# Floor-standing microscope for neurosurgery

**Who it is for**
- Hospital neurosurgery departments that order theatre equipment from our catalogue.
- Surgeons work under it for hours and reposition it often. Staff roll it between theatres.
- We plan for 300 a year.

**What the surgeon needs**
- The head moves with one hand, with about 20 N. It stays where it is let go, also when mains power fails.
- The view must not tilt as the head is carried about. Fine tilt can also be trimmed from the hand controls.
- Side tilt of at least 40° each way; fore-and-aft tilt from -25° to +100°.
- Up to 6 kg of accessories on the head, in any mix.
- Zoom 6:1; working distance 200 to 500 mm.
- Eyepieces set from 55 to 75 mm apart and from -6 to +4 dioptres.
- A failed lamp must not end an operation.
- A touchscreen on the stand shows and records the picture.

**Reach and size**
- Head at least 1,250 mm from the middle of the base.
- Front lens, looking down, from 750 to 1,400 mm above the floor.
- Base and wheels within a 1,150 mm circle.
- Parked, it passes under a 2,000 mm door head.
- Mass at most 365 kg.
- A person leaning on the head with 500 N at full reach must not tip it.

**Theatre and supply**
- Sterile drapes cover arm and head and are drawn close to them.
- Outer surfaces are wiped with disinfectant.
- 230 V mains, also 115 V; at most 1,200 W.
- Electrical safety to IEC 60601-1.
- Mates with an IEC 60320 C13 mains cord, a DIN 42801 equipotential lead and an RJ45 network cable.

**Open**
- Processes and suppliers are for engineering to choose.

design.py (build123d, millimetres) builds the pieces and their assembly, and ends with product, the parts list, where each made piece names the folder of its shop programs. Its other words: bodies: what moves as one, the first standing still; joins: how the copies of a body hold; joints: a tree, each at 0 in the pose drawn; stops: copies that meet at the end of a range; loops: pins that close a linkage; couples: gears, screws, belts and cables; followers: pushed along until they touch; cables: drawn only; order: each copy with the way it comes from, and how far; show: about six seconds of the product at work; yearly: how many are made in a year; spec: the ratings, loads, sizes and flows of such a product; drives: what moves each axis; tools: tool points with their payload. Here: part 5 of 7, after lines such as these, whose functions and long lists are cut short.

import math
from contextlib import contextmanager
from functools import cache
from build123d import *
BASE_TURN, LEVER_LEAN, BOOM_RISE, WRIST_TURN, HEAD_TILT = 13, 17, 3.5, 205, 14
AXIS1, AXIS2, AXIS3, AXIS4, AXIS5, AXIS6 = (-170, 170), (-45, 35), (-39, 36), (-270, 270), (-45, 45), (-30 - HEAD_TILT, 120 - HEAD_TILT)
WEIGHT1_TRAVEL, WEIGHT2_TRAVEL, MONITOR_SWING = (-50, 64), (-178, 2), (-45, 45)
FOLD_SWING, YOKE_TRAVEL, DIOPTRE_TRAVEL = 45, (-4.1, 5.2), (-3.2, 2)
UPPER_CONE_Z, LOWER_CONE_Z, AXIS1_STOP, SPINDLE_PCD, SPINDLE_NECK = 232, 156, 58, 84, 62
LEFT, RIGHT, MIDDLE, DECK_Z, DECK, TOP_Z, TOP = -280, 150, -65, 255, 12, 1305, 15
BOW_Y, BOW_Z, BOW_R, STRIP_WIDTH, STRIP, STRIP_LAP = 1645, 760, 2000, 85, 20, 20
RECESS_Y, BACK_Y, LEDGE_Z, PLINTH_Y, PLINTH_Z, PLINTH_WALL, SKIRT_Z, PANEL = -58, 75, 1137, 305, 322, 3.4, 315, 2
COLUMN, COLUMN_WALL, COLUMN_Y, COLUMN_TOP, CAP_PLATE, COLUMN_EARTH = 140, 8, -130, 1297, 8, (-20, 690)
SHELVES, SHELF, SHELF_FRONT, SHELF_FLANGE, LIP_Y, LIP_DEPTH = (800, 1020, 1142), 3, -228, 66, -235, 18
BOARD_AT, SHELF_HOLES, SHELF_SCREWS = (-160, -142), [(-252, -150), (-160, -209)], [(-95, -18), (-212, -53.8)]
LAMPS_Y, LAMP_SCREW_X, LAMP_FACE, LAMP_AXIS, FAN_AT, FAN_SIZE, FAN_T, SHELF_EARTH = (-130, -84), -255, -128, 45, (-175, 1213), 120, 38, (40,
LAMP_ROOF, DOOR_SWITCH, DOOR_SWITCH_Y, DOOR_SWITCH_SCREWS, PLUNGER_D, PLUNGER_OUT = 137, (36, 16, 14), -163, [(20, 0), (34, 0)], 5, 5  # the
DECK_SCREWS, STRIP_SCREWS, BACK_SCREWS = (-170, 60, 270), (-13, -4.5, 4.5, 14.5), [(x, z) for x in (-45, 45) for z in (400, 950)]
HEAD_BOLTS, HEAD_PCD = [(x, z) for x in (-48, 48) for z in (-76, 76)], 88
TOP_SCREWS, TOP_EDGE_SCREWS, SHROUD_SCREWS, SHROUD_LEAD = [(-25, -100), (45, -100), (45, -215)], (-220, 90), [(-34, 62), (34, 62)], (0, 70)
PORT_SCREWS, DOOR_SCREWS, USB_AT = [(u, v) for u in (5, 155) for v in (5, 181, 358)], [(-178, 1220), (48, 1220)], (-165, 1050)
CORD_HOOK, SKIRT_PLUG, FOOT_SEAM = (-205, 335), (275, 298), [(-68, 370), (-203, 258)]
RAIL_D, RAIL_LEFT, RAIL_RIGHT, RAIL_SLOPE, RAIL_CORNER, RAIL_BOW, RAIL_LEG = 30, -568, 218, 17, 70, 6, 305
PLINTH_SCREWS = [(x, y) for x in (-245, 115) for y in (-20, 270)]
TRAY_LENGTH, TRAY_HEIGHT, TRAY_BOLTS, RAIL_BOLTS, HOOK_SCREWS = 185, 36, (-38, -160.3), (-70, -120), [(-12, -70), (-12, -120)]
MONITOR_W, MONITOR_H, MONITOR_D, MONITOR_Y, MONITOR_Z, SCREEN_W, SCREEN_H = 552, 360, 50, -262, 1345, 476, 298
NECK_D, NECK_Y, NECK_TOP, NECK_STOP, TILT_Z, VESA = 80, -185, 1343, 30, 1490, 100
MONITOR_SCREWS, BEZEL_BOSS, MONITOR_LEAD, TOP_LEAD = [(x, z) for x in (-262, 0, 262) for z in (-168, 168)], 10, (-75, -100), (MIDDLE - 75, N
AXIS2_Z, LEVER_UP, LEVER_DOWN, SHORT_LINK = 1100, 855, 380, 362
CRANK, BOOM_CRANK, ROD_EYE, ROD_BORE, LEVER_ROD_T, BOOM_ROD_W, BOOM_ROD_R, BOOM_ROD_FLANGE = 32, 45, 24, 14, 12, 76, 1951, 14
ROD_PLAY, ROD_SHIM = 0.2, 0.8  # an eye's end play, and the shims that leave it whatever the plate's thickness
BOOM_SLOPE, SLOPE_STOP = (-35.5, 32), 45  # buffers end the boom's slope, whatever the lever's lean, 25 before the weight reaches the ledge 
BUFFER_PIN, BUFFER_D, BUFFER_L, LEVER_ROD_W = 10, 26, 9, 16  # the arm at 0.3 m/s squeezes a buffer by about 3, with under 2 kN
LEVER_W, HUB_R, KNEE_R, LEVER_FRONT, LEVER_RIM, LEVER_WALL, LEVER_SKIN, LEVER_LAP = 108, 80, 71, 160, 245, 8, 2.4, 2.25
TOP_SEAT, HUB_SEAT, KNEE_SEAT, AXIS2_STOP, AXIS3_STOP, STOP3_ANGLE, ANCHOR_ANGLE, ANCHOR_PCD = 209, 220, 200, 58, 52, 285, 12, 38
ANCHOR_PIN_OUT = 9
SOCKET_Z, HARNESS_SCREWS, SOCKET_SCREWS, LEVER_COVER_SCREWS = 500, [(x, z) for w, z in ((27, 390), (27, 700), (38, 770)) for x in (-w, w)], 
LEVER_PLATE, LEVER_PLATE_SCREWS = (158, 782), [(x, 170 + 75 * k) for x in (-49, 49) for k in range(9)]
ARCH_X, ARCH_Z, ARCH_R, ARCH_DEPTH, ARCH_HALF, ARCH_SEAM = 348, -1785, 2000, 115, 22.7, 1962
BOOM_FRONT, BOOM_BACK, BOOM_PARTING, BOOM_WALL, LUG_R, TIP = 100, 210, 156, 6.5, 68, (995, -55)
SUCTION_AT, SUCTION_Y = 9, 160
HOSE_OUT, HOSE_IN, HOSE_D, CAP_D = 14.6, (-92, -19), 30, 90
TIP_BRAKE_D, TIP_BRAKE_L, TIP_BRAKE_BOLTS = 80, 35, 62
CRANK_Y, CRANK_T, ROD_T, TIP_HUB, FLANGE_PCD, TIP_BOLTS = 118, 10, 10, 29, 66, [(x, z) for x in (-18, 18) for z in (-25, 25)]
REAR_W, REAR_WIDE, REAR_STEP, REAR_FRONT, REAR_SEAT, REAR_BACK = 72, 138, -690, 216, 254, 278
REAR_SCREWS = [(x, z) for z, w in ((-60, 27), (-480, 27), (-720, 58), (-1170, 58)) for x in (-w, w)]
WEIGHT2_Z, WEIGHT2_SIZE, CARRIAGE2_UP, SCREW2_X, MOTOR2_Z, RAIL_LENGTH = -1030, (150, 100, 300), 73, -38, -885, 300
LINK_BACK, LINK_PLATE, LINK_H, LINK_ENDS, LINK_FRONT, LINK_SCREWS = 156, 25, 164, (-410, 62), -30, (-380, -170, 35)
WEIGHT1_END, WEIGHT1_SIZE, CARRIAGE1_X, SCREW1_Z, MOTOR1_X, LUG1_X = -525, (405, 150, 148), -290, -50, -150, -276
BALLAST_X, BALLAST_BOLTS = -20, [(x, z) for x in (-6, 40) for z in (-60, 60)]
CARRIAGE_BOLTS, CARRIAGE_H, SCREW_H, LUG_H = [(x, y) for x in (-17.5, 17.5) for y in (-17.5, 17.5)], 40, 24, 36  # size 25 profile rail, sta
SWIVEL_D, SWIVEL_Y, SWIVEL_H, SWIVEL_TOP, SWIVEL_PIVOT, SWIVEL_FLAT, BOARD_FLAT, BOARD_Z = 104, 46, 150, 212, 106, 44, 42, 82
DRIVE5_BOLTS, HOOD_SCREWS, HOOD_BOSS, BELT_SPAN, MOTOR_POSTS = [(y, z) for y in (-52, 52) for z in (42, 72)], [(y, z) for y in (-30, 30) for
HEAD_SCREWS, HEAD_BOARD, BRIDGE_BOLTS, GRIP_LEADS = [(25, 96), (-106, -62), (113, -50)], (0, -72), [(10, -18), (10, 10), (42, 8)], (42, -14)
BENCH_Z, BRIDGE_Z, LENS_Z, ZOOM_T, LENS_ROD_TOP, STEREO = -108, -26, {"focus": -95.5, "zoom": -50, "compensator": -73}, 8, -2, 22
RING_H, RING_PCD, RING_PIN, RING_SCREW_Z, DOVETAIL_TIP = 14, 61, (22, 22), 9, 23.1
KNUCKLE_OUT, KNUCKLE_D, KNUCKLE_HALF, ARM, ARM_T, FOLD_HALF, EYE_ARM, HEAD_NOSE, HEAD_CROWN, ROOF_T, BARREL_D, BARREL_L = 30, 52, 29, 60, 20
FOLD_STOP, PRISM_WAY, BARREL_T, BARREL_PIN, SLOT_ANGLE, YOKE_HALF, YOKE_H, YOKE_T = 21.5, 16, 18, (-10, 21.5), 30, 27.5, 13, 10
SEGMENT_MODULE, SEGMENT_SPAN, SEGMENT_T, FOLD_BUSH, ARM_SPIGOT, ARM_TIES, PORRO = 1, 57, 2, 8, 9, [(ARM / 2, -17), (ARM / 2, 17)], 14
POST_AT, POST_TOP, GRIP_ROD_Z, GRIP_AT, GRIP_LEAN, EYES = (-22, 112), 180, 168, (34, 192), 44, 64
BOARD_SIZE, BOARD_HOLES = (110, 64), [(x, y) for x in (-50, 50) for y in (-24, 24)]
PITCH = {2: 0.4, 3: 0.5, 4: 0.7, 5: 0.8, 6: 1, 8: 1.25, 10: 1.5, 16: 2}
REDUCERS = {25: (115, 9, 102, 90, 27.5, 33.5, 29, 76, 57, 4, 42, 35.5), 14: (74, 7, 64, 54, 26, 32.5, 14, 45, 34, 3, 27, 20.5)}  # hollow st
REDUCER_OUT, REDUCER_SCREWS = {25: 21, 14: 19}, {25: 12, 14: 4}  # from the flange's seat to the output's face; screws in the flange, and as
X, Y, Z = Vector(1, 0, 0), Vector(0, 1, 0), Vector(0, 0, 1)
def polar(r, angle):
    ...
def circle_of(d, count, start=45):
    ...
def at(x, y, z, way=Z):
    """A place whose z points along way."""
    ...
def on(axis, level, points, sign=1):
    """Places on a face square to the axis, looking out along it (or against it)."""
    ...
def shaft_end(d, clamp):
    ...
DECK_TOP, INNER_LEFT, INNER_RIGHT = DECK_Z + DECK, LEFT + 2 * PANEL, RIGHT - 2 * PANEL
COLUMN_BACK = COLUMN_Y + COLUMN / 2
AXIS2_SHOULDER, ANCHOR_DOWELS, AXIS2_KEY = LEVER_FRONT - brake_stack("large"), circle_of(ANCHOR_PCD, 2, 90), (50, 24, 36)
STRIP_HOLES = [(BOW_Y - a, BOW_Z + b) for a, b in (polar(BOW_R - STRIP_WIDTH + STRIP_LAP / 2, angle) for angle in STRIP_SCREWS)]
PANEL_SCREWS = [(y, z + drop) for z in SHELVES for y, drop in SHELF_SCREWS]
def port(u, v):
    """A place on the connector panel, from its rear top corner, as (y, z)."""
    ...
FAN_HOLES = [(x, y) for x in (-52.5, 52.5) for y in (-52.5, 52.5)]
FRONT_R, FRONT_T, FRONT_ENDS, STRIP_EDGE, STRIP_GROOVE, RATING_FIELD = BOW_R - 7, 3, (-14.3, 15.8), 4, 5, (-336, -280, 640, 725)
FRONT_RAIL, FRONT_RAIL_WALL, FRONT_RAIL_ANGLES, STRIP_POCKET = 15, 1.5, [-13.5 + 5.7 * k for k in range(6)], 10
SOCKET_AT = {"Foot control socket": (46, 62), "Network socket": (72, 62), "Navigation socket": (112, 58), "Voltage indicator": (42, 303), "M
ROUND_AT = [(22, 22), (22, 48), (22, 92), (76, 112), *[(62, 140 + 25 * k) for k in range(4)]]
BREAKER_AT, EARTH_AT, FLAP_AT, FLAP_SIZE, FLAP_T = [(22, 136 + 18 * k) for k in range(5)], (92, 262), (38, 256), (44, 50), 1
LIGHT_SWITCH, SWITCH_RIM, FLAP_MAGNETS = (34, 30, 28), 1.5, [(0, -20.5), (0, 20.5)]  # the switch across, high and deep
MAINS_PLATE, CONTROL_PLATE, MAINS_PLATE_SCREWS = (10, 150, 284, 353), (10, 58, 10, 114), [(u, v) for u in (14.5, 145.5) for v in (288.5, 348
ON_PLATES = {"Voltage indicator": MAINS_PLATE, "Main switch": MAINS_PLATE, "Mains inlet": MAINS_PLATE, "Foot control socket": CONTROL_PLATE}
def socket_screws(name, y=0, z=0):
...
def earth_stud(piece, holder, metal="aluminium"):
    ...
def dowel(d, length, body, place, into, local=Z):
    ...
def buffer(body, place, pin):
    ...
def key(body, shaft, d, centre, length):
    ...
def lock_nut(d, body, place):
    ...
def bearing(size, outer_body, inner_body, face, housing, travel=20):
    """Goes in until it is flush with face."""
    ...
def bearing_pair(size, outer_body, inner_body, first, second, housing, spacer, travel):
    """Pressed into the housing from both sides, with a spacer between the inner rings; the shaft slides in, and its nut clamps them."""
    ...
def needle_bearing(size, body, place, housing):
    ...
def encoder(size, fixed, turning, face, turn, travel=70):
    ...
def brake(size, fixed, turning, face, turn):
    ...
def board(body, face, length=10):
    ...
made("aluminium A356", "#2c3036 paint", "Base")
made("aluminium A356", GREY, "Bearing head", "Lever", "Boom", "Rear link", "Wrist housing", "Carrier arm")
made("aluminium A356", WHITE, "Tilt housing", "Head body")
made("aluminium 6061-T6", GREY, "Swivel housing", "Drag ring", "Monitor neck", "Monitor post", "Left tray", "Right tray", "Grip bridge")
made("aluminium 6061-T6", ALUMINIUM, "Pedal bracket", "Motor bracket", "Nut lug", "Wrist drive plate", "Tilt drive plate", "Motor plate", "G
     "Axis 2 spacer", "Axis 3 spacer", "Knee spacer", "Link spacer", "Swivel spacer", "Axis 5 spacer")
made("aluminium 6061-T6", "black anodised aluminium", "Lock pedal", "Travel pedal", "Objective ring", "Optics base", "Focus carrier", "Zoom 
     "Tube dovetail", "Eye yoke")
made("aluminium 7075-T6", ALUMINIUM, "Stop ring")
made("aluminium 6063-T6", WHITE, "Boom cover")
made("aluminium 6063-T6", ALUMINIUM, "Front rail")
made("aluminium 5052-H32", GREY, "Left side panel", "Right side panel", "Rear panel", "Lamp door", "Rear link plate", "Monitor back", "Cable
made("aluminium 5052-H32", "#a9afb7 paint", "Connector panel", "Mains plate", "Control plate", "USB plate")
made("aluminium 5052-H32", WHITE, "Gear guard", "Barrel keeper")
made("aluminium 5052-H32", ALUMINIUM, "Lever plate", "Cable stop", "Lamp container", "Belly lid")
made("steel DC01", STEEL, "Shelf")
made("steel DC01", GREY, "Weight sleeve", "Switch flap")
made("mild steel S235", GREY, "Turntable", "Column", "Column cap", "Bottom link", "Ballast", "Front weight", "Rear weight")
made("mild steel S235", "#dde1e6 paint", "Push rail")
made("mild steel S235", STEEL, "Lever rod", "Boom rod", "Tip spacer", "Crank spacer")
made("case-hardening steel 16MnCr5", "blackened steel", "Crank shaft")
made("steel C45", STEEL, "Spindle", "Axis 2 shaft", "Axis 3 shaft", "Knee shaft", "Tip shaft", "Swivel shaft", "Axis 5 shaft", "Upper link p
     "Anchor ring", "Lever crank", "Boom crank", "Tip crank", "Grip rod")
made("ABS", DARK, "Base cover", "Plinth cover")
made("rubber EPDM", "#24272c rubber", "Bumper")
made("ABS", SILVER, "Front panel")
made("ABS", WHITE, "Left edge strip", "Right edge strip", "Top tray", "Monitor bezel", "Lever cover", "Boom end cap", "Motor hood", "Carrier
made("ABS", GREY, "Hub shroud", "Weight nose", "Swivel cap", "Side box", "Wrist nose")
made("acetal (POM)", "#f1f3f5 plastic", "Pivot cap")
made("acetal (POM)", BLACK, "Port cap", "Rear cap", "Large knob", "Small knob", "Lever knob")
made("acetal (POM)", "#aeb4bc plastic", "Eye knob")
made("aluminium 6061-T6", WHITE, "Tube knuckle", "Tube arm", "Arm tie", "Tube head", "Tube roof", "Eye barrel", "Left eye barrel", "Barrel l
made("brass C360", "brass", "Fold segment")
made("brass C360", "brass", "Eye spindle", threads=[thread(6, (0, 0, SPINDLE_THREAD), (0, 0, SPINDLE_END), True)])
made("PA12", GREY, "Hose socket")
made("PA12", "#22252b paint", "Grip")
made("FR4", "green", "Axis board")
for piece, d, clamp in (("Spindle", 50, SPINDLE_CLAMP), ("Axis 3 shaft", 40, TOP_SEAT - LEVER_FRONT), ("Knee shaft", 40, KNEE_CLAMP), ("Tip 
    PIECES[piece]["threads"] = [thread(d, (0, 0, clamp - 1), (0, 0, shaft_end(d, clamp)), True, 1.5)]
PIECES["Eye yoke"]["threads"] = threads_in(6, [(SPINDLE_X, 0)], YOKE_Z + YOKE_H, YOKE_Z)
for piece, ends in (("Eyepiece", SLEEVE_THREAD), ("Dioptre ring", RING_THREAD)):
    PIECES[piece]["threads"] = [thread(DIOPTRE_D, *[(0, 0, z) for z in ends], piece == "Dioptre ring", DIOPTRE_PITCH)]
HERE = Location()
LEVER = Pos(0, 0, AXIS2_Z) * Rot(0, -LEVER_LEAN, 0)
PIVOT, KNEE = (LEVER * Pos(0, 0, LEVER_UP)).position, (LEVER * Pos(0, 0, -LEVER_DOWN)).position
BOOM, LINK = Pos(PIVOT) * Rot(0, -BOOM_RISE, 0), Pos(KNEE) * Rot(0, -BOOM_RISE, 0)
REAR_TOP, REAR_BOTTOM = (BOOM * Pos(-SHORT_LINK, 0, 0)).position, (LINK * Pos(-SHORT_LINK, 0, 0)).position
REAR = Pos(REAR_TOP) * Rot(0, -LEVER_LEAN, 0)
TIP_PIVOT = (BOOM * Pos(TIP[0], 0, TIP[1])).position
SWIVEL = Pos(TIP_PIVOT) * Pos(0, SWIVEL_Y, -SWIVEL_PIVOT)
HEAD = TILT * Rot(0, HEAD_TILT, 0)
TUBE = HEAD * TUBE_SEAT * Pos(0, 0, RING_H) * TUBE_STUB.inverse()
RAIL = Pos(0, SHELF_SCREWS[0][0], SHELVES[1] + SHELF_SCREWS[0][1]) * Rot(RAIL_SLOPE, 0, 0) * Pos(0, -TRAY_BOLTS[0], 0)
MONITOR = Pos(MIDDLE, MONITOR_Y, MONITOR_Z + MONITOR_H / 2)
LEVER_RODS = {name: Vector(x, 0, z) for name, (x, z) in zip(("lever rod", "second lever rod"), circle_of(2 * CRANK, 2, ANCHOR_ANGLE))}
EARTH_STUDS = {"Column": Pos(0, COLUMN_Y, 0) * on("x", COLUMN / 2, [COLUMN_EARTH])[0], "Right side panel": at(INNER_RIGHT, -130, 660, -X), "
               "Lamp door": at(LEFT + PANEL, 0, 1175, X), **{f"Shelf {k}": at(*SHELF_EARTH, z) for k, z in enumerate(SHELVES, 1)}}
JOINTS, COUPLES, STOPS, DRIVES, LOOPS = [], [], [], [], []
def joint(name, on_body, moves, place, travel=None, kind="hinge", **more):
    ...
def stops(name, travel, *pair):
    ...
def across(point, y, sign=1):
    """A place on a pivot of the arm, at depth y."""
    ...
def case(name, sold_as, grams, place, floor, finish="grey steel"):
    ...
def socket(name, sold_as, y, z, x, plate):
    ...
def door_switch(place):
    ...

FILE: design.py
def build_console():
    with group("column", Z, 30):
        deck = put("Turntable", "console", HERE, 0)
        column = put("Column", "console", Pos(0, COLUMN_Y, 0), 20, Z, (deck, "weld"))  # MAG fillet welds
        cap = put("Column cap", "console", HERE, 20, Z, (column, "weld"))
        earth_lug(EARTH_STUDS["Column"], False)
        case("Computer", "medical computer 230 V 200 W with video recorder, CAN port and supply for its screen", 7500, Pos(0, 0, DECK_TOP), DECK)
        case("Lamp supply", "xenon lamp supply 230 V 400 W with igniter", 3200, Pos(0, 0, DECK_TOP), DECK)
        case("Backup supply", "backup supply 230 V 250 W", 5500, Pos(0, 0, DECK_TOP), DECK)
    screws("Cap screw", 10, 25, "console", on("z", DECK_TOP, circle_of(SPINDLE_PCD, 6, 0)))
    put("Bearing head", "console", Pos(0, 0, AXIS2_Z), 20, Y)
    screws("Cap screw", 8, 25, "console", on("y", COLUMN_BACK + 18, [(x, AXIS2_Z + z) for x, z in HEAD_BOLTS]))
    standoffs(4, PLINTH_Z - DECK_TOP, "console", on("z", DECK_TOP, PLINTH_SCREWS))
    put("Plinth cover", "console", HERE, 70)
    for k, z in enumerate(SHELVES):
        with group(f"shelf {k + 1}", -Y, 180):
            place = Pos(0, 0, z)
            shelf = put("Shelf", "console", place, 0)
            earth_stud(f"Shelf {k + 1}", shelf, "steel")
            if k < 2:
                grommet(22, SHELF, "console", place * Pos(*SHELF_HOLES[0]), shelf)
            for x, sign in ((INNER_LEFT + SHELF, 1), (INNER_RIGHT - SHELF, -1)):
                clinch_nuts(6, within(place, on("x", x, SHELF_SCREWS[:1] if k == 1 else SHELF_SCREWS, sign)), shelf)
            if k == 0:
                case("Transformer", "medical isolating transformer 2 x 115 V to 230 V, 1200 VA, with thermal cut-out", 10500, place, SHELF, BLACK)
                case("Power supply", "enclosed power supply 24 V 20 A 480 W", 1200, place, SHELF)
            elif k == 1:
                case("Suction pump", "drape suction pump 24 V 20 W", 700, place, SHELF, BLACK)
                case("Fuse block", "four-way fuse block 24 V with split feed, blade fuses 7.5, 7.5, 5 and 2 A", 150, place, SHELF, BLACK)
                face = place * Pos(*BOARD_AT)
                board("console", face)
                screws("Cap screw", 3, 6, "console", within(face, on("z", 11.6, BOARD_HOLES)))
            else:
                clinch_nuts(4, within(place, on("z", -SHELF, [(LAMP_SCREW_X, y) for y in LAMPS_Y], -1)), shelf)
                with group("lamp container", Z, 10):
                    put("Lamp container", "console", place, 0)
                    door_switch(place * Pos(LEFT + PANEL, DOOR_SWITCH_Y, LAMP_ROOF - PANEL))
                case("Lamp changer", "two-lamp changer 24 V 10 W with mirror, changeover relay, attenuator, fan monitor, door interlock loop and thermal cut-out", 800, place * Pos(0, 0, PANEL), SHELF + PANEL, ALUMINIUM)
    put("Rail beam", "console", Pos(0, SHELF_SCREWS[1][0], SHELVES[1] + SHELF_SCREWS[1][1]), 40, -Y)
    with group("rear panel", Y, 140):
        panel = put("Rear panel", "console", HERE, 0)
        clinch_nuts(4, on("y", BACK_Y - PANEL, [(x, AXIS2_Z + z) for x, z in SHROUD_SCREWS], -1), panel)
        earth_stud("Rear panel", panel)
        fan = at(FAN_AT[0], BACK_Y - PANEL, FAN_AT[1], -Y)
        put(bought("Fan", "fan 120 x 38, 24 V 12 W, 230 m3/h, with tachometer", BLACK, 300, "PBT"), "console", fan, 10)
        put(bought("Fan guard", "wire finger guard for a 120 mm fan", "chrome", 30), "console", fan * Pos(0, 0, FAN_T), 10)
        screws("Cap screw", 4, 50, "console", within(fan, on("z", -PANEL, FAN_HOLES, -1)))
        PIECES["Nut M4"] = {"bought": "ISO4032 M4", "finish": BRIGHT}
        put("Nut M4", "console", within(fan, on("z", FAN_T + 1.6, FAN_HOLES)), 10)
    screws("Button screw", 5, 10, "console", on("y", COLUMN_BACK + PANEL, BACK_SCREWS))
    screws("Button screw", 4, 10, "console", on("z", PLINTH_Z + PLINTH_WALL, PLINTH_SCREWS))

    left = Pos(LEFT + PANEL, 0, 0)
    for side, name, place, x in ((-1, "Left side panel", left, LEFT + PANEL), (1, "Right side panel", Pos(INNER_RIGHT, 0, 0), RIGHT - PANEL)):
        with group(name.lower(), X * side, 60):
            panel = put(name, "console", place, 0)
            earth_stud(name, panel)
            put(bought("Hole plug", "snap-in plug for a 16 mm hole", BLACK, 1, "TPE"), "console", at(x, *SKIRT_PLUG, X * side), 5, Z, (panel, "snap"))
            if side < 0:
                clinch_nuts(3, on("x", INNER_LEFT, [port(*s) for s in PORT_SCREWS] + socket_screws("USB sockets", *USB_AT)), panel)
                clinch_nuts(4, on("x", INNER_LEFT, [*DOOR_SCREWS, CORD_HOOK]), panel)
            put(name.replace("side panel", "edge strip"), "console", Pos(x + side * PANEL, 0, 0), 30, X * -side)
            screws("Button screw", 4, 10, "console", on("x", x, STRIP_HOLES, side))
        screws("Button screw", 5, 10, "console", on("x", x, [(y, DECK_Z + DECK / 2) for y in DECK_SCREWS], side))
        screws("Button screw", 6, 10, "console", on("x", x, PANEL_SCREWS[:2] + PANEL_SCREWS[4:], side))
        if side < 0:
            with group("front panel", X, 14):
                rails = [Pos(MIDDLE, BOW_Y, BOW_Z) * Rot(-angle, 0, 0) * Pos(0, FRONT_RAIL / 2 + 0.1 - FRONT_R, 0) for angle in FRONT_RAIL_ANGLES]
                put("Front rail", "console", rails, 10, Y, (put("Front panel", "console", HERE, 0), "glue"))
        put("Right tray" if side > 0 else "Left tray", "console", RAIL * Pos(x, 0, 0), 20, X * side)
        for y, length in zip(TRAY_BOLTS, (30, 35)):
            screws("Cap screw", 6, length, "console", RAIL * at(x + side * 18, y, 0, X * side))
    hook = RAIL * Pos(LEFT + PANEL, 0, -TRAY_HEIGHT / 2)
    put("Cable hook", "console", hook, 40, -X)
    screws("Button screw", 5, 10, "console", within(hook, on("z", -2, HOOK_SCREWS, -1)))
    with group("push rail", way_of(RAIL, -Y), 200):
        rail = put("Push rail", "console", RAIL, 0)
        put(bought("Rail plug", "ribbed tube plug 30 x 3", "#dde1e6 plastic", 4, "HDPE"), "console", [RAIL * at(x, 0, 0, Y) for x in (RAIL_LEFT, RAIL_RIGHT)], 14, Z, (rail, "press"))
    for x, side in ((RAIL_LEFT + RAIL_SEAT, -1), (RAIL_RIGHT - RAIL_SEAT, 1)):
        screws("Cap screw", 6, 14, "console", within(RAIL, on("x", x, [(y, 0) for y in RAIL_BOLTS], side)))

    with group("connector panel", -X, 30):
        panel, (y, z), plate_screws = put("Connector panel", "console", Pos(LEFT, 0, 0), 0), port(*FLAP_AT), [port(*s) for s in MAINS_PLATE_SCREWS]
        clinch_nuts(3, on("x", LEFT + PANEL, [spot for name in SOCKET_AT for spot in socket_screws(name, *port(*SOCKET_AT[name]))] + plate_screws), panel)
        for name in ("Mains plate", "Control plate"):
            put(name, "console", Pos(LEFT - PANEL, 0, 0), 10, -X)
        put(bought("Toothed washer M3", "toothed lock washer DIN 6798 A 3.2"), "console", on("x", LEFT - PANEL, plate_screws, -1), 5)  # they cut through the paint and earth the plate
        screws("Button screw", 3, 8, "console", on("x", LEFT - PANEL - 0.4, plate_screws, -1))
        put(bought("Earth pin", "equipotential pin DIN 42801 with earth stud M5", "chrome", 12, "brass", threads=[thread(5, (0, 0, 0), (0, 0, -12), True)]), "console", at(LEFT, *port(*EARTH_AT), -X), 13)
        earth_lug(at(LEFT + PANEL, *port(*EARTH_AT), X))
        for name, sold_as in (("Mains inlet", "IEC 60320 C14 inlet 250 V 15 A"), ("Main switch", "two-pole rocker switch 250 V 16 A"), ("Voltage indicator", "voltage selector 115/230 V"),
                              ("Foot control socket", "30-pin foot control socket"), ("Network socket", "RJ45 panel socket"), ("Navigation socket", "navigation connector housing")):
            socket(name, sold_as, *port(*SOCKET_AT[name]), LEFT, name in ON_PLATES)
        for name, sold_as, finish, d, deep, x, spots in (("Round socket", "push-pull panel socket M12", "chrome", 12, 14, LEFT - PANEL, ROUND_AT[:3]), ("Round socket", "push-pull panel socket M12", "chrome", 12, 14, LEFT, ROUND_AT[3:]),
                                                         ("Breaker", "thermal circuit breaker 250 V 6 A", BLACK, 8, 26, LEFT, BREAKER_AT[3:]), ("Branch breaker", "thermal circuit breaker 250 V 3 A", BLACK, 8, 26, LEFT, BREAKER_AT[:3])):
            put(bought(name, sold_as, finish, 12, "brass", threads=[thread(d, (0, 0, 0), (0, 0, -deep), True, 0.75)]), "console", on("x", x, [port(*s) for s in spots], -1), deep + 1)
            put(bought(f"Panel nut M{d}", f"panel nut M{d} x 0.75", material="brass", threads=[thread(d, (0, 0, 0), (0, 0, 2.5), pitch=0.75)]), "console", on("x", LEFT + PANEL, [port(*s) for s in spots]), deep)
        flap = at(LEFT, y, z, -X)
        put(bought("Light switch", "snap-in rocker switch 24 V 20 A, recessed", BLACK, 30, "PBT"), "console", flap, LIGHT_SWITCH[2] + 2, Z, (panel, "snap"))
        magnets = put(bought("Flap magnet", f"MAGNET 6x{SWITCH_RIM}", "chrome"), "console", within(flap, on("z", 0, FLAP_MAGNETS)), 5, Z, (panel, "glue"))
        lid = put("Switch flap", "console", flap * Pos(0, 0, SWITCH_RIM), 10)
        JOINS.extend([lid, magnet, "magnet"] for magnet in magnets)
    screws("Button screw", 3, 6, "console", on("x", LEFT, [port(*s) for s in PORT_SCREWS], -1))
    put("USB plate", "console", Pos(LEFT, 0, 0), 10, -X)
    socket("USB sockets", "double USB-A panel socket", *USB_AT, LEFT + PANEL, True)
    put(bought("Cord hook", "pigtail hook M4 for the mains cord, with locking patch", "chrome", threads=[thread(4, (0, 0, 0), (0, 0, -6), True)]), "console", at(LEFT + PANEL, *CORD_HOOK, -X), 8)
    for y in LAMPS_Y:  # through the door, as they are changed
        lamp = copy(bought("Xenon lamp", "plug-in xenon lamp module 300 W with heat sink and reflector", ALUMINIUM, 900), "console", Pos(0, y, SHELVES[2]))
        open_steps[-1].append({"put": [lamp], "path": [[-9, 0, 0], [0, 0, 12], [-160, 0, 0]]})
    thumb_screw = bought("Lamp screw", "knurled thumb screw DIN 464 M4 x 8", "chrome", threads=[thread(4, (0, 0, 0), (0, 0, -8), True)])
    open_steps[-1].append({"put": [copy(thumb_screw, "console", Pos(LAMP_SCREW_X, y, SHELVES[2] + 2)) for y in LAMPS_Y], "path": [[0, 0, 18], [-60, 0, 0]]})
    with group("lamp door", -X, 15):
        earth_stud("Lamp door", put("Lamp door", "console", Pos(LEFT, 0, 0), 0))
    screws("Button screw", 4, 8, "console", on("x", LEFT, DOOR_SCREWS, -1))
    cable_clamp(6, "console", at(*TOP_LEAD, TOP_Z + 6), put("Top tray", "console", HERE, 20))
    screws("Countersunk screw", 4, 12, "console", on("z", TOP_Z + 6, TOP_SCREWS))
    screws("Button screw", 4, 10, "console", on("y", BACK_Y, [(x, TOP_Z + 5) for x in TOP_EDGE_SCREWS]))

    neck_place, tilt = Pos(MIDDLE, NECK_Y, TOP_Z), Pos(MIDDLE, NECK_Y, TILT_Z)
    pin = dowel(6, 14, "console", neck_place * Pos(0, -NECK_STOP, -CAP_PLATE), cap)
    with group("monitor neck", Z, 30):
        neck = put("Monitor neck", "monitor neck", neck_place, 0)
        put("Monitor post", "monitor neck", Pos(MIDDLE, NECK_Y, NECK_TOP), 10)
        screws("Cap screw", 6, 30, "monitor neck", within(neck_place, on("z", 20, POST_FEET, -1)))
    washer = put("Wave washer M10", "console", neck_place * Pos(0, 0, 15.4), 30)
    put(bought("Neck screw", "shoulder screw 10 x 16, M8 x 7, with locking patch", threads=[thread(8, (0, 0, 0), (0, 0, -7), True)]), "console", neck_place, 50)
    sold_as = "friction torque hinge for a monitor, VESA 100, 8 N m"
    pair = put_unit([(bought("Tilt hinge foot", sold_as, GREY, 180), "monitor neck", tilt), (bought("Tilt hinge plate", sold_as, GREY, 420), "monitor", tilt)], Z, 20)
    screws("Cap screw", 5, 16, "monitor neck", within(tilt, on("z", -16, TILT_FEET)))
    with group("monitor", -Y, 30):
        put("Monitor bezel", "monitor", MONITOR, 0)
        put(bought("Touchscreen", "22 inch touchscreen module 24 V 45 W", "#e6f4fb plastic", 4200, "glass", threads=[thread(4, (x, MONITOR_D, z), (x, MONITOR_D - 9, z)) for x, z in VESA_HOLES]), "monitor", MONITOR, 55, Y)
        standoffs(3, MONITOR_D - BEZEL_BOSS, "monitor", within(MONITOR, on("y", BEZEL_BOSS, MONITOR_SCREWS)))
        cable_clamp(PANEL, "monitor", MONITOR * at(MONITOR_LEAD[0], MONITOR_D + PANEL, MONITOR_LEAD[1], Y), put("Monitor back", "monitor", MONITOR, 10, Y))
        screws("Button screw", 3, 8, "monitor", within(MONITOR, on("y", MONITOR_D + PANEL, MONITOR_SCREWS)))
    screws("Cap screw", 4, 12, "monitor", within(MONITOR, on("y", MONITOR_D + PANEL + 4, VESA_HOLES)))
    joint("monitor swivel", "console", "monitor neck", neck_place, MONITOR_SWING, holds_by=[washer, neck])
    stops("monitor swivel", MONITOR_SWING, pin, neck)
    joint("monitor tilt", "monitor neck", "monitor", tilt * at(0, 0, 0, -X), (0, MONITOR_TILT), holds_by=pair)
    stops("monitor tilt", (0, MONITOR_TILT), *pair)

def weight_drive(name, body, motor, lug, rail, carriage, travel, way):
    """A weight's rail, carriage, stepper and screw; way is the side from which the stepper goes in."""
    sold_as = f"profile rail and carriage 25, {RAIL_LENGTH} long, with end stops"
    _, runner = put_unit([(bought("Profile rail", sold_as, grams=960), body, rail), (bought("Carriage", sold_as, "grey steel", 520, threads=threads_in(6, CARRIAGE_BOLTS, CARRIAGE_H, CARRIAGE_H - 8)), name, carriage)], way_of(rail), 30)
    middle = (rail.inverse() * carriage).position.X
    for hidden in (False, True):
        screws("Cap screw", 6, 20, body, within(rail, on("z", 13, [(x, 0) for x in RAIL_HOLES if (abs(x - middle) < 50) == hidden])))
    open_steps[-1][-1]["aside"] = {runner: [math.copysign(100, -middle) * v for v in way_of(rail, X)]}
    sold_as = f"lead screw stepper motor 17 x 48, Tr8 x {LEAD}, {LEAD_SCREW} long, 24 V 1.4 A, 0.45 N m"
    with group(name + " drive", way, 80):
        stator, screw, nut = put_unit([(bought("Stepper", sold_as, "blackened steel", 360, threads=threads_in(3, NEMA17, 0, -5)), body, motor), (bought("Lead screw", sold_as, grams=120), name + " screw", motor),
                                       (bought("Screw nut", sold_as, "brass", 12, "brass"), name, lug * Rot(0, 180, 0))], Z, 0)
        put("Motor bracket", body, motor, LEAD_SCREW + 10)
        screws("Cap screw", 3, 12, body, within(motor, on("z", 8, NEMA17)))
        put("Nut lug", name, lug, LEAD_SCREW)
        screws("Cap screw", 3, 12, name, within(lug, on("z", -10.5, circle_of(16, 2, 90), -1)))
    joint(name, body, name, carriage * at(0, 0, 0, X), travel, "slide")
    joint(name + " screw", body, name + " screw", motor)
    COUPLES.append({"follows": name + " screw", "drive": name, "ratio": 360 / LEAD, "between": [screw, nut], "unit": True})
    DRIVES.append({"joint": name, "by": [stator, screw], "rated": 420, "peak": 550, "speed": 8})  # the screw, of 3.8 degrees lead angle, locks itself


def level_pin(body, eye_body, eye, place, thickness=ROD_T):
    """An eye with a needle bearing on a ground shoulder screw; place is the face that the screw goes into.
    The eye is measured, and 0.3 to 1.3 of shims under the screw's head set its end play."""
    needle_bearing(f"HK10{thickness}", eye_body, place * Pos(0, 0, ROD_PLAY / 2), eye)
    sold_as = f"precision shoulder screw 10 h5 x {thickness + ROD_PLAY + ROD_SHIM:g}, M8 x 9, hardened 60 HRC and ground, with locking patch"
    with group(f"pin of {eye_body} on {body}", way_of(place), thickness + 12):
        put(bought("Rod pin" if thickness == ROD_T else "Long rod pin", sold_as, threads=[thread(8, (0, 0, 0), (0, 0, -9), True)]), body, place, 0)
        put(bought("Rod shim", f"shim rings DIN 988, 10 x 16, a pack of {ROD_SHIM} picked at assembly"), body, place * Pos(0, 0, thickness + ROD_PLAY), thickness + 12, -Z)


def end_screw(body, place):
    put(bought("Large washer M8", "large washer ISO 7093 M8, 24 x 2"), body, place, 6)
    screws("Cap screw", 8, 16, body, place * Pos(0, 0, 2))  # with thread locker


def build_bottom_link():
    shaft, back = LINK * at(0, LEVER_FRONT, 0, Y), LEVER * at(0, KNEE_SEAT, -LEVER_DOWN, Y)
    with group("bottom link", -Y, 135):
        link = put("Bottom link", "bottom link", LINK, 0)
        put("Knee shaft", "bottom link", shaft, 12)
        screws("Countersunk screw", 6, 16, "bottom link", within(shaft, on("z", -4, circle_of(FLANGE_PCD, 6, 0))))
        put("Lower link pin", "bottom link", LINK * at(-SHORT_LINK, LINK_BACK, 0, Y), 26, Z, (link, "press"))
        put("Ballast", "bottom link", LINK, 10, -Y)
        screws("Cap screw", 10, 30, "bottom link", within(LINK, on("y", LINK_BACK - 11, BALLAST_BOLTS)))
        screw_y = LINK_FACE - SCREW_H
        weight_drive("weight 1", "bottom link", LINK * Location(Plane((MOTOR1_X, screw_y, SCREW1_Z), x_dir=-Z, z_dir=-X)), LINK * Location(Plane((LUG1_X, screw_y, SCREW1_Z), x_dir=Z, z_dir=-X)),
                     LINK * at(RAIL1_X, LINK_FACE, RAIL1_Z, -Y), LINK * at(CARRIAGE1_X, LINK_FACE, RAIL1_Z, -Y), WEIGHT1_TRAVEL, -Y)
        screws("Cap screw", 4, 16, "bottom link", within(LINK, on("y", LINK_BACK - 15, [(MOTOR1_X - 4, SCREW1_Z + z) for z, _ in BRACKET_FEET])))
        front = LINK_FACE - WEIGHT_GAP - WEIGHT1_SIZE[1]
        weight = put("Front weight", "weight 1", LINK, 70, -Y)
        screws("Cap screw", 6, 60, "weight 1", within(LINK, on("y", front + 61, [(CARRIAGE1_X + x, RAIL1_Z + z) for x, z in CARRIAGE_BOLTS], -1)))
        screws("Cap screw", 5, 60, "weight 1", within(LINK, on("y", front + 44, [(LUG1_X, SCREW1_Z + z) for z, _ in LUG_FEET], -1)))
        put("Weight nose", "weight 1", LINK * at(WEIGHT1_END - 0.1, front + WEIGHT1_SIZE[1] / 2, 0, -X), 10, Z, (weight, "glue"))
        put("Weight sleeve", "bottom link", LINK, 200, -Y)
        for sign in (-1, 1):
            screws("Button screw", 4, 8, "bottom link", within(LINK, on("z", sign * (LINK_H / 2 + PANEL), [(x, LINK_FACE + LINK_PLATE / 2) for x in LINK_SCREWS], sign)))
    encoder("medium", "lever", "bottom link", back, Rot(0, 0, LEVER_LEAN - BOOM_RISE))
    key("bottom link", shaft, *KNEE_KEY)
    pair = brake("medium", "lever", "bottom link", back, Rot(0, 0, LEVER_LEAN - BOOM_RISE))
    lock_nut(40, "bottom link", shaft * Pos(0, 0, KNEE_CLAMP))
    return pair


def build_arm():
    hub = Vector(0, 0, AXIS2_Z)
    shaft = across(hub, AXIS2_SHOULDER)
    put("Hub shroud", "console", Pos(hub), 20, Y)
    screws("Button screw", 4, 8, "console", on("y", BACK_Y + 2.5, [(x, AXIS2_Z + z) for x, z in SHROUD_SCREWS]))
    with group("axis 2 shaft", Y, 100):
        put("Axis 2 shaft", "console", shaft, 0)
        key("console", shaft, *AXIS2_KEY)
    screws("Cap screw", 8, 30, "console", on("y", BACK_Y + 14, [(x, AXIS2_Z + z) for x, z in circle_of(HEAD_PCD, 6, 0)]))
    with group("lever", Y, 140):
        lever = put("Lever", "lever", LEVER, 0)
        for ((_, z), size, face), inner, spacer in zip(PIVOTS, ("boom", "console", "bottom link"), ("Axis 3 spacer", "Axis 2 spacer", "Knee spacer")):
            bearing_pair(size, "lever", inner, LEVER * at(0, LEVER_FRONT, z, -Y), LEVER * at(0, face, z, Y), lever, spacer, 60)
        front = LEVER * at(0, LEVER_FRONT, 0, -Y)
        encoder("large", "lever", "console", front, Rot(0, 0, -LEVER_LEAN))
        pair = brake("large", "lever", "console", front, Rot(0, 0, -LEVER_LEAN))
        place = LEVER * at(0, LEVER_FRONT, SOCKET_Z, -Y)
        put("Hose socket", "lever", place, 10)
        screws("Button screw", 4, 10, "lever", within(place, on("z", 3, SOCKET_SCREWS)))
        screws("Button screw", 4, 16, "lever", within(LEVER, on("y", LEVER_FRONT, HARNESS_SCREWS, -1)))  # the harness is tied to their ends
        knee_brake = build_bottom_link()
    anchor = across(hub, HUB_SEAT)
    with group("anchor", Y, 40):
        anchor_ring = put("Anchor ring", "console", anchor, 0)
        place = anchor * Pos(*ANCHOR_STOP, -0.5)
        pin = buffer("console", place * Rot(180, 0, 0), dowel(BUFFER_PIN, 20, "console", place * Pos(0, 0, -BUFFER_L), anchor_ring))
        first, second = within(anchor, on("z", -ANCHOR_PIN_OUT, ANCHOR_DOWELS))
        dowel(6, 20, "console", first, anchor_ring)
        put(bought("Diamond pin", f"hardened diamond locating pin 6 x 20, shank m6, diamond head g6 x {ANCHOR_PIN_OUT}"), "console", second, 21, Z, (anchor_ring, "press"))  # its lands lie across the line to the dowel, and take the torque
    screws("Cap screw", 5, 16, "console", within(anchor, on("z", ANCHOR_T - 5.5, circle_of(ANCHOR_PCD, 4))))
    joint("axis 2", "console", "lever", across(hub, LEVER_FRONT, -1), AXIS2, holds_by=pair, after={"axis 3": (sum(BOOM_SLOPE) - sum(AXIS2)) / 2 - BOOM_RISE})
    stops("axis 2", AXIS2, pin, lever)

    shaft, tip_shaft = BOOM * at(0, LEVER_FRONT, 0, Y), across(TIP_PIVOT, BOOM_FRONT) * Rot(0, 0, -90)
    rod_y = CRANK_Y + CRANK_T
    with group("boom", -Y, 70):
        boom = put("Boom", "boom", BOOM, 0)
        put("Upper link pin", "boom", BOOM * at(-SHORT_LINK, BOOM_BACK, 0, Y), 26, Z, (boom, "press"))
        bearing("6007", "boom", "level", across(TIP_PIVOT, BOOM_FRONT, -1), boom)
        put(bought("Hose nipple", "hose nipple M6 for a 4 mm bore", "brass", 4, "brass", threads=[thread(6, (0, 0, 0), (0, 0, -6), True)]), "boom", BOOM * on_arch(SUCTION_AT, BOOM_UNDER + 7, SUCTION_Y), 10)
        # With this brake shut, the head hangs on the boom itself and not on the levelling rods and their play
        sold_as, wall = "bearing-mounted permanent-magnet twin-face brake 40 N m, 24 V 14 W, bore 25, with torque diaphragm, free of backlash", BOOM * at(TIP[0], TIP_SEAT - TIP_WALL, TIP[1], -Y)
        tip_brake = put_unit([(bought("Tip brake magnet", sold_as, "blackened steel", 720, threads=threads_in(5, circle_of(TIP_BRAKE_BOLTS, 4), 0, 10)), "boom", wall),
                              (bought("Tip brake armature", sold_as, grams=230), "level", wall * Rot(0, 0, 90 - BOOM_RISE))], Z, 180)
        screws("Cap screw", 5, 25, "boom", within(wall, on("z", -TIP_WALL, circle_of(TIP_BRAKE_BOLTS, 4), -1)))
        with group("boom rod", Z, 260):
            rod = put("Boom rod", "boom rod", Pos(PIVOT + Vector(0, rod_y + 0.1, BOOM_CRANK)) * Rot(0, -BOOM_RISE, 0) * Pos(0, 0, -BOOM_CRANK), 0)
            with group("boom crank", -Y, 20):
                front_crank, tail = put("Boom crank", "crank", across(PIVOT, CRANK_Y) * Rot(0, 0, -90), 0), PIVOT - Z * SLOPE_STOP
                pin = dowel(BUFFER_PIN, CRANK_T + 2 * BUFFER_L, "crank", across(tail, CRANK_Y - BUFFER_L), front_crank)
                buffer("crank", [across(tail, CRANK_Y, -1), across(tail, rod_y)], pin)
            level_pin("boom rod", "crank", front_crank, across(PIVOT + Z * BOOM_CRANK, rod_y + 0.1, -1))
            put("Tip crank", "level", across(TIP_PIVOT, CRANK_Y) * Rot(0, 0, -90), 30, -Z)
            level_pin("level", "boom rod", rod, across(TIP_PIVOT + Z * BOOM_CRANK, rod_y))
        ends = [shaft * at(0, 0, AXIS3_FLANGE, -Z), shaft * Pos(0, 0, shaft_end(40, TOP_SEAT - LEVER_FRONT))]
        put("Crank spacer", "crank", across(PIVOT, rod_y), 40)
        put(bought("Thrust washer", "sintered bronze thrust washer 25 x 38 x 1.5", "bronze", 7, "bronze"), "boom", ends[0], 20, -Z)
        with group("axis 3 shaft", Y, 12):
            hollow = put("Axis 3 shaft", "boom", shaft, 0)
            for place in ends:
                needle_bearing("HK2520", "boom", place * Pos(0, 0, -21), hollow)
        screws("Countersunk screw", 6, 16, "boom", within(shaft, on("z", -4, circle_of(FLANGE_PCD, 6, 0))))
        place = BOOM * on("y", LEVER_FRONT + 0.5, [polar(AXIS3_STOP, STOP3_ANGLE)])[0]
        pin = buffer("boom", place, dowel(BUFFER_PIN, 30, "boom", place * Pos(0, 0, BUFFER_L - 30), boom))
        with group("swivel housing", -Y, 120):
            housing = put("Swivel housing", "level", SWIVEL, 0)
            bearing_pair("6008", "level", "wrist", SWIVEL * at(0, 0, 0, -Z), SWIVEL * at(0, 0, SWIVEL_H), housing, "Swivel spacer", 20)
            put("Tip shaft", "level", tip_shaft, 10)
            screws("Countersunk screw", 6, 16, "level", within(SWIVEL, on("y", SWIVEL_FLAT + 8, [(x, SWIVEL_PIVOT + z) for x, z in TIP_BOLTS])))
            key("level", tip_shaft, *TIP_KEY)
        put("Tip spacer", "level", across(TIP_PIVOT, TIP_SEAT - TIP_WALL), 40)
        bearing("6005", "boom", "level", across(TIP_PIVOT, TIP_SEAT), boom, 30)
        lock_nut(25, "level", across(TIP_PIVOT, TIP_SEAT))
        put("Pivot cap", "boom", across(TIP_PIVOT, BOOM_BACK - 1), 10, Z, (boom, "press"))
    lock_nut(40, "boom", shaft * Pos(0, 0, TOP_SEAT - LEVER_FRONT))
    crank_shaft = put("Crank shaft", "crank", across(PIVOT, CRANK_Y), CRANK_SHAFT + 20, Z, (front_crank, "press"))
    end_screw("crank", across(PIVOT, CRANK_Y, -1))
    put("Pivot cap", "boom", across(PIVOT, BOOM_FRONT + 1, -1), 10, Z, (boom, "press"))
    put("Thrust washer", "boom", ends[1], 30)
    put("Lever crank", "crank", across(PIVOT, REAR_CRANK_Y) * Rot(0, 0, -ANCHOR_ANGLE), 30, Z, (crank_shaft, "press"))
    lever_rod_y = REAR_CRANK_Y + CRANK_T
    end_screw("crank", across(PIVOT, lever_rod_y))
    for name, eye in LEVER_RODS.items():
        rod = put("Lever rod", name, Pos(hub + eye + Y * (lever_rod_y + 0.1)) * Rot(0, -LEVER_LEAN, 0), 20, Y)
        level_pin("console", name, rod, across(hub + eye, lever_rod_y), LEVER_ROD_T)
        level_pin("crank", name, rod, across(PIVOT + eye, lever_rod_y), LEVER_ROD_T)
    put("Lever plate", "lever", LEVER, 10, Y)
    screws("Cap screw", 3, 8, "lever", within(LEVER, on("y", LEVER_RIM + PANEL, LEVER_PLATE_SCREWS)))
    with group("lever cover", Y, 30):
        cover = put("Lever cover", "lever", LEVER, 0)
        put(bought("Cover spacer", "self-adhesive polyamide washer 4.3 x 9 x 0.8", "white plastic", material="PA6"), "lever", [LEVER * place * at(0, 0, -LEVER_SKIN, -Z) for place in lever_cover_screws()], 3, Z, (cover, "glue"))
    screws("Button screw", 4, 10, "lever", within(LEVER, lever_cover_screws()))
    with group("boom cover", Z, 100):
        grommet(HOSE_OUT_D, BOOM_SKIN, "boom", BOOM * on_arch(HOSE_OUT, ARCH_R, HOSE_OUT_Y), put("Boom cover", "boom", BOOM, 0))
    screws("Countersunk screw", 6, 90, "boom", within(BOOM, boom_screws(BOOM_UNDER + 0.6)))
    for sign in (-1, 1):
        put("Boom end cap", "boom", BOOM * on_arch(sign * ARCH_HALF, BOOM_UNDER, BOOM_MID) * Location(Plane((0, 0, 0), x_dir=Y * sign, z_dir=X * sign)), 10, Z, (boom, "glue"))

    with group("rear link", Y, 50):
        rear = put("Rear link", "rear link", REAR, 0)
        for z, inner in ((0, "boom"), (-REAR_LENGTH, "bottom link")):
            bearing_pair("6004", "rear link", inner, REAR * at(0, REAR_FRONT, z, -Y), REAR * at(0, REAR_SEAT, z, Y), rear, "Link spacer", 40)
        slide, screw_y = Location(Plane((0, REAR_BACK, WEIGHT2_Z), x_dir=Z, z_dir=Y)), REAR_FLOOR - SCREW_H
        weight_drive("weight 2", "rear link", REAR * at(SCREW2_X, screw_y, MOTOR2_Z, -Z), REAR * at(SCREW2_X, screw_y, LUG2_Z, -Z), REAR * slide, REAR * slide * Pos(CARRIAGE2_UP, 0, 0), WEIGHT2_TRAVEL, -Y)
        screws("Countersunk screw", 4, 14, "rear link", within(REAR, on("y", REAR_BACK, [(SCREW2_X + x, MOTOR2_Z - 4) for x, _ in BRACKET_FEET])))
        place, deep = REAR * slide * Pos(0, 0, WEIGHT_GAP), WEIGHT2_SIZE[1]
        put("Rear weight", "weight 2", place, 45)
        screws("Cap screw", 6, 40, "weight 2", within(place, on("z", deep - 31, WEIGHT2_BOLTS)))
        screws("Cap screw", 5, 60, "weight 2", within(place, on("z", deep - 50, WEIGHT2_LUG)))
        grommet(9, PANEL, "rear link", REAR * at(REAR_LEAD[0], REAR_FRONT - PANEL, REAR_LEAD[1], -Y), put("Rear link plate", "rear link", REAR, 10, -Y))
        screws("Button screw", 4, 8, "rear link", within(REAR, on("y", REAR_FRONT - PANEL, REAR_SCREWS, -1)))
    end_screw("boom", across(REAR_TOP, REAR_SEAT))
    end_screw("bottom link", across(REAR_BOTTOM, REAR_SEAT))

    joint("axis 3", "lever", "boom", across(PIVOT, LEVER_FRONT, -1), AXIS3, holds_by=knee_brake,
          after={"axis 2": (sum(BOOM_SLOPE) - sum(AXIS3)) / 2 - BOOM_RISE})
    stops("axis 3", AXIS3, pin, lever)
    joint("knee", "lever", "bottom link", across(KNEE, LEVER_FRONT, -1))
    joint("rear link", "boom", "rear link", across(REAR_TOP, REAR_FRONT, -1))
    joint("level crank", "lever", "crank", across(PIVOT, LEVER_FRONT + 20, -1))
    for name, eye in LEVER_RODS.items():
        joint(name, "crank", name, across(PIVOT + eye, lever_rod_y + 5, -1))
    joint("levelling pivot", "boom", "level", across(TIP_PIVOT, BOOM_FRONT + 7, -1), holds_by=tip_brake)
    joint("boom rod", "crank", "boom rod", across(PIVOT + Z * BOOM_CRANK, rod_y - 5, -1))
    LOOPS.extend({"between": pair, "at": list(across(point, y).position), "axis": [0, 1, 0]} for pair, point, y in (
        (["rear link", "bottom link"], REAR_BOTTOM, REAR_FRONT + 19), *[([name, "console"], hub + eye, lever_rod_y + 5) for name, eye in LEVER_RODS.items()],
        (["boom rod", "level"], TIP_PIVOT + Z * BOOM_CRANK, rod_y + 5)))


def tilt_drive(axis, size, fixed, output, gear, turn, plate, posts):
    """Servo, belt and strain wave gear, always coupled to the axis, with a brake beside them. gear: the flange's seat, z toward the output; turn: the output's angle; the motor lies on gear's +x."""
    (_, thick, _, _, _, end, _, _, _, m, _, input_pcd), height = REDUCERS[size], REDUCER_OUT[size]
    ratio, torque, grams = {25: (160, 67, (1428, 420, 200)), 14: (100, 7.8, (483, 142, 74))}[size]
    sold_as, spin = f"strain wave reducer, hollow unit {size}, {ratio} to 1, {torque} N m, with torque sensor", f"{axis} input"
    _, out, wave = put_unit([(bought(f"Reducer {size} housing", sold_as, "grey steel", grams[0]), fixed, gear),
                             (bought(f"Reducer {size} output", sold_as, grams=grams[1], threads=threads_in(m, output_bolts(size), height, height - 1.5 * m)), output, gear * turn),
                             (bought(f"Reducer {size} input", sold_as, grams=grams[2], threads=threads_in(3, circle_of(input_pcd, 3, 0), -end, 4.5 - end)), spin, gear)], way_of(gear), 40)
    screws("Cap screw", m, 4 * m, fixed, within(gear, on("z", thick, reducer_bolts(size))))
    face = gear * turn * Pos(0, 0, height)
    if size == 25:
        put(bought("Tilt brake 25 armature", "armature hub of the 75 N m multi-disc brake, bore 25", grams=590), output, face, 10)
    else:
        sold_as = "bearing-mounted permanent-magnet brake 9 N m, 24 V 10 W"
        put_unit([(bought("Tilt brake 14 magnet", sold_as, "blackened steel", 220, threads=threads_in(3, circle_of(BRAKE6_PCD, 4), TILT_BRAKE_L - BRAKE6_FLANGE, 1)), fixed, gear * Pos(0, 0, height)),
                  (bought("Tilt brake 14 armature", sold_as, grams=170, threads=threads_in(4, circle_of(30, 4), TILT_BRAKE_L, TILT_BRAKE_L - 8)), output, face)], way_of(face), 10)
    screws("Cap screw", m, 12 if size == 25 else 10, output, within(face, on("z", OUTPUT_SEAT, output_bolts(size))))  # on axis 5, twelve of grade 8.8 carry 180 N m by friction
    wheel_place = gear * at(0, 0, -end, -Z)
    wheel = put(bought(f"Reducer {size} pulley", f"timing pulley 80 teeth, 2 mm pitch, for gear {size}", ALUMINIUM, 30, "aluminium"), spin, wheel_place, 10)
    screws("Cap screw", 3, 10, spin, within(wheel_place, on("z", PULLEY_W - 3.5, circle_of(input_pcd, 3, 0))))
    feet = [gear * at(BELT_SPAN, s * MOTOR_POSTS, -plate, -Z) for s in (-1, 1)]
    standoffs(4, posts, fixed, feet)
    motor = gear * (Pos(BELT_SPAN, 0, -plate - posts - 4) if size == 25 else at(BELT_SPAN, 0, -plate - posts, -Z)) * Rot(0, 0, 90)
    sold_as = "brushless servo motor 32 mm, 24 V 60 W, 0.16 N m, with holding brake, encoder, bus driver and 16-tooth pulley"
    with group(axis + " motor", way_of(gear, -Z), 60):
        stator, rotor = put_unit([(bought("Servo motor", sold_as, "blackened steel", 190, threads=threads_in(3, circle_of(22, 2, 0), 0, -6)), fixed, motor), (bought("Servo shaft", sold_as, grams=9), f"{axis} rotor", motor)], Z, 0)
        put("Motor plate", fixed, motor, 20)
        screws("Countersunk screw", 3, 8, fixed, within(motor, on("z", 4, circle_of(22, 2, 0))))
    screws("Cap screw", 4, 10, fixed, [foot * Pos(0, 0, posts + 4) for foot in feet])
    belt = copy(bought("Timing belt", "timing belt 2 mm pitch, 6 wide, 216 long", "black rubber", 4, "rubber"), fixed, gear * Pos(0, 0, -end - PULLEY_W / 2))
    open_steps[-1].append({"put": [belt], "in_place": "wound"})
    joint(spin, fixed, spin, gear)
    joint(f"{axis} rotor", fixed, f"{axis} rotor", gear * Pos(BELT_SPAN, 0, -end))
    COUPLES.append({"follows": spin, "drive": axis if size == 25 else "axis 6 pinion", "ratio": -ratio, "between": [wave, out], "unit": True})
    COUPLES.append({"follows": f"{axis} rotor", "drive": spin, "between": [rotor, wheel], "belt": belt})
    # Axis 5: 0.16 N m x 5 x 160 x 60% is 77 N m, so the reducer's 67 hold; the head with 6 kg of accessories asks 54 at 45 degrees
    DRIVES.append({"joint": axis, "by": [stator, rotor], "rated": torque if size == 25 else 12, "peak": 88 if size == 25 else 14, "speed": 25, "brake": True})


def lens(name, sold_as, body, places, holder, travel=16):
    put(bought(name, sold_as, "clear", material="glass"), body, places, travel, Z, (holder, "glue"))


def fold_gears(body, pivot, housing):
    """A bush and a gear segment on each side; pivot's x is the way that the teeth look."""
    sides = [pivot * at(0, sign * KNUCKLE_HALF, 0, Y * sign) for sign in (-1, 1)]
    put(bought("Fold bush", f"sintered bronze bush 26 x 30 x {FOLD_BUSH}", "bronze", 9, "bronze"), body, [side * Pos(0, 0, SEGMENT_T - FOLD_BUSH) for side in sides], 10, Z, (housing, "press"))
    segments = put("Fold segment", body, sides, 6)
    screws("Countersunk screw", 3, 8, body, [place for side in sides for place in within(side, on("z", SEGMENT_T, circle_of(2 * FOLD_STOP, 2, 90)))])
    return segments


def build_eyepiece(side, body, place, socket):
    with group(f"{side} eyepiece", way_of(place), 24):
        sleeve, name = put("Eyepiece", body, place, 0), f"{side} dioptre"
        grip_ring = put(bought("O ring", "O-ring 26 x 2", "black rubber", 0.3, "rubber EPDM"), body, place, 14, -Z, (sleeve, "snap"))
        with group(name, way_of(place), 20):
            mount = put("Dioptre ring", name, place, 0)
            lens("Eye lens", "wide-field eyepiece lens group 12.5x, f 20, focus 16 before its first face", name, place * Pos(0, 0, EYE_LENS_Z), mount, 42)
            drag_ring = put(bought("Dioptre O ring", "O-ring 32 x 1.5", "black rubber", 0.2, "rubber EPDM"), name, place, 16, -Z, (mount, "snap"))
    JOINS.append([grip_ring, socket, "press"])  # squeezed 20%: the eyepiece pulls out by hand
    travel = [360 / DIOPTRE_PITCH * end for end in (DIOPTRE_TRAVEL[0], SLEEVE_THREAD[0] - RING_THREAD[0] + 0.5)]  # three turns past its last dioptre the ring comes off, for cleaning
    joint(name, body, name, place * Pos(0, 0, RING_THREAD[1]), travel, "screw", pitch=DIOPTRE_PITCH, comes_out=True, holds_by=[drag_ring, sleeve])
    stops(name, travel[:1], mount, sleeve)

def build_tube():
    stub, face = TUBE * TUBE_STUB, TUBE * Pos(TUBE_FACE, 0, 0)
    pivot, fold = [TUBE * Pos(x, 0, z) for x, z in (KNUCKLE, FOLD)]
    knuckle = put("Tube knuckle", "head", stub, 0)
    lens("Knuckle prism", "pair of 90 degree deflecting prisms, n 1.57, in a 20 mm sleeve", "head", pivot * at(0, -19, 0, Y), knuckle, 52)
    fixed_gears = fold_gears("head", pivot * Rot(0, -STUB_ANGLE, 0), knuckle)
    lens("Tube window", "coated plane window 16 x 2", "head", within(stub, on("z", -8, STEREO_PAIR, -1)), put("Tube dovetail", "head", stub, 10, -Z))
    screws("Countersunk screw", 4, 20, "head", within(stub, on("z", -11, DOVETAIL_SCREWS, -1)))
    with group("tube head", way_of(TUBE * Rot(0, -ARM_RISE, 0), X), 30):
        housing = put("Tube head", "tube", TUBE, 0)
        lens("Fold prism", "pair of 90 degree deflecting prisms, n 1.57, in a 20 mm sleeve", "tube", fold * at(0, -19, 0, Y), housing, 52)
        rolling_gears = fold_gears("tube", fold * Rot(0, -HEAD_SEGMENT, 0), housing)
        yoke = put("Eye yoke", "eye yoke", TUBE, 12, X)
        screw_place = TUBE * Pos(SPINDLE_X, 0, TUBE_TOP)
        spindle = put("Eye spindle", "eye knob", screw_place, 2 - SPINDLE_END)
        for sign, side, pieces in ((-1, "left", ("Left eye barrel", "Left barrel lid")), (1, "right", ("Eye barrel", "Barrel lid"))):
            name, place = f"{side} barrel", face * Location(Plane((0, sign * STEREO / 2, FOLD[1]), x_dir=(0, *polar(1, sign * (90 - EYE_ANGLE) - 90)), z_dir=X))
            with group(name, way_of(place), 16):
                barrel = put(pieces[0], name, place, 0)
                prism = bought("Eye prism", f"Porro prism of the second kind, {PORRO} wide, offset {EYE_ARM}, n 1.57", "clear", material="glass")
                put(prism, name, place * at(0, 0, PORRO_FLOOR + PORRO / 2, Z * sign), 16, Z * sign, (barrel, "glue"))
                dowel(4, 12, name, place * at(BARREL_PIN[0], sign * BARREL_PIN[1], 7.5, -Z), barrel)
                lid = put(pieces[1], name, place, 10)
                screws("Countersunk screw", 3, 25, name, within(place, on("z", 0, lid_screws(sign), -1)))
                build_eyepiece(side, name, place * Pos(EYE_ARM, 0, BARREL_L), lid)
            joint(name, "tube", name, place)
            LOOPS.append({"between": ["eye yoke", name], "type": "slot", "at": list((face * Pos(-2, sign * PIN_Y, PIN_Z)).position), "axis": way_of(TUBE, X), "along": way_of(TUBE, (0, *polar(1, sign * SLOT_ANGLE)))})
        put("Tube roof", "tube", TUBE, 20)
        screws("Countersunk screw", 4, 14, "tube", within(TUBE, on("z", TUBE_TOP + ROOF_T, ROOF_SCREWS)))
        standoffs(3, BARREL_T, "tube", within(face, on("x", 0, [KEEPER_POST])))
        put("Barrel keeper", "tube", face * Pos(BARREL_T, 0, 0), 70)
        screws("Button screw", 3, 8, "tube", within(face, on("x", BARREL_T + PANEL, [KEEPER_POST, *KEEPER_SCREWS])))
        put("Eye knob", "eye knob", screw_place * Pos(0, 0, ROOF_T + 0.2), 10, Z, (spindle, "press"))
    arms = pivot * Rot(0, -ARM_RISE, 0)
    for sign, side, segment in zip((-1, 1), ("left", "right"), fixed_gears):
        spring = bought("Fold spring", "wave spring washer 26.5 x 36, 2.5 high when free, 300 N at 1")
        washers = put(spring, "tube arms", [centre * at(0, sign * (KNUCKLE_HALF + SEGMENT_T), 0, Y * sign) for centre in (pivot, fold)], 5)
        place = arms * at(0, sign * FOLD_HALF, 0, Y * sign)
        with group(f"{side} tube arm", way_of(place), 12):
            arm = put("Tube arm", "tube arms", place, 0)
            lens("Arm prism", f"trapezoid prism, 180 degree return, beams {ARM} apart, n 1.57, in a 16 mm sleeve", "tube arms", place * at(-9, 0, ARM_T / 2, X), arm, 98)
            lens("Tube lens", "achromat 16, f 170, tube lens", "tube arms", place * at(0, 0, TUBE_LENS_T - ARM_SPIGOT, -Z), arm)
            pin = dowel(4, 10, "tube arms", place * at(-FOLD_STOP, 0, 7.2, -Z), arm)
        if sign < 0:
            put("Arm tie", "tube arms", within(arms, on("y", 0, ARM_TIES)), 70)
        screws("Cap screw", 3, 20, "tube arms", within(place, on("z", ARM_T - 6, ARM_TIES)))
    joint("tube fold", "head", "tube arms", pivot * at(0, 0, 0, -Y), FOLD_TRAVEL, holds_by=[washers[0], segment])
    stops("tube fold", FOLD_TRAVEL, pin, segment)
    joint("second fold", "tube arms", "tube", fold * at(0, 0, 0, -Y))
    COUPLES.append({"follows": "second fold", "drive": "tube fold", "ratio": 1, "between": [rolling_gears[1], fixed_gears[1]], "planet": True})
    joint("eye knob", "tube", "eye knob", screw_place * Rot(180, 0, 0), [360 / PITCH[6] * end for end in YOKE_TRAVEL])
    joint("eye yoke", "tube", "eye yoke", TUBE * Pos(SPINDLE_X, 0, YOKE_Z), YOKE_TRAVEL, "slide")
    stops("eye yoke", YOKE_TRAVEL, yoke, housing)
    COUPLES.append({"follows": "eye yoke", "drive": "eye knob", "ratio": PITCH[6] / 360, "between": [yoke, spindle]})


def build_head():
    put("Head body", "head", HEAD, 0)
    face = HEAD * at(HEAD_BOARD[0], HEAD_WEB, HEAD_BOARD[1], Y)
    board("head", face, 6)
    screws("Cap screw", 3, 6, "head", within(face, on("z", 7.6, BOARD_HOLES)))
    put("Grip bridge", "head", HEAD, 10)
    screws("Cap screw", 5, 12, "head", within(HEAD, on("z", HEAD_TOP + 7, BRIDGE_BOLTS)))
    for place in (HEAD * REAR_SEAT_PLACE, HEAD * TUBE_SEAT):
        dowel(3, 10, "head", place * Pos(*RING_PIN, RING_H - 7), put("Tube ring", "head", place, 10))
        screws("Cap screw", 4, 12, "head", within(place, on("z", 7, circle_of(RING_PCD, 3, 0))))
    put("Rear cap", "head", HEAD * REAR_SEAT_PLACE * Pos(0, 0, RING_H), 14)
    with group("binocular tube", way_of(HEAD * TUBE_SEAT), 20):
        build_tube()
    for place in (HEAD * REAR_SEAT_PLACE, HEAD * TUBE_SEAT):
        thumb, *fixed = within(place, ring_screws(DOVETAIL_TIP))
        put(bought("Ring set screw", "set screw ISO 4027 M4 x 12, cone point, with locking patch", threads=[thread(4, (0, 0, 0.7), (0, 0, 12), True)]), "head", fixed, 14)
        put(bought("Tube screw", "knurled thumb screw M4 x 16, cone point", "chrome", threads=[thread(4, (0, 0, 0.7), (0, 0, 16), True)]), "head", thumb, 14)
    for sign in (-1, 1):
        side = HEAD * Pos(0, sign * POST_AT[1], 0)
        with group(f"{'right' if sign > 0 else 'left'} grip", way_of(HEAD), 15):
            post = put("Grip post", "head", side * Pos(POST_AT[0], 0, HEAD_TOP + 12), 0)
            rod = put("Grip rod", "head", side * Pos(POST_AT[0], 0, GRIP_ROD_Z) * Rot(0, 90, 0), 26, Z, (post, "glue"))
            grip = put("Grip", "head", side * GRIP_PLACE, 50, way_of(GRIP_PLACE.inverse(), X), (rod, "glue"))
            put(bought("Grip keypad", "sealed keypad with two-pole joystick, two rockers and four buttons", "#3b4049 plastic", 25, "PBT"), "head", side * GRIP_PLACE, 12, X, (grip, "glue"))
            put(bought("Brake button", "sealed two-pole push button 8 mm", "#3b4049 plastic", 3, "PBT"), "head", within(side * GRIP_PLACE, on("x", -4, [(0, z) for z in BRAKE_KEYS], -1)), 16, Z, (grip, "glue"))
        put(bought("Clamp lever", "clamping lever M6 x 68", "chrome", 45, threads=[thread(6, (0, 0, -POST_HEIGHT + 5), (0, 0, -POST_HEIGHT - 10), True)]), "head", side * Pos(POST_AT[0], 0, POST_TOP) * Rot(0, 0, 90 * sign), POST_HEIGHT + 12)
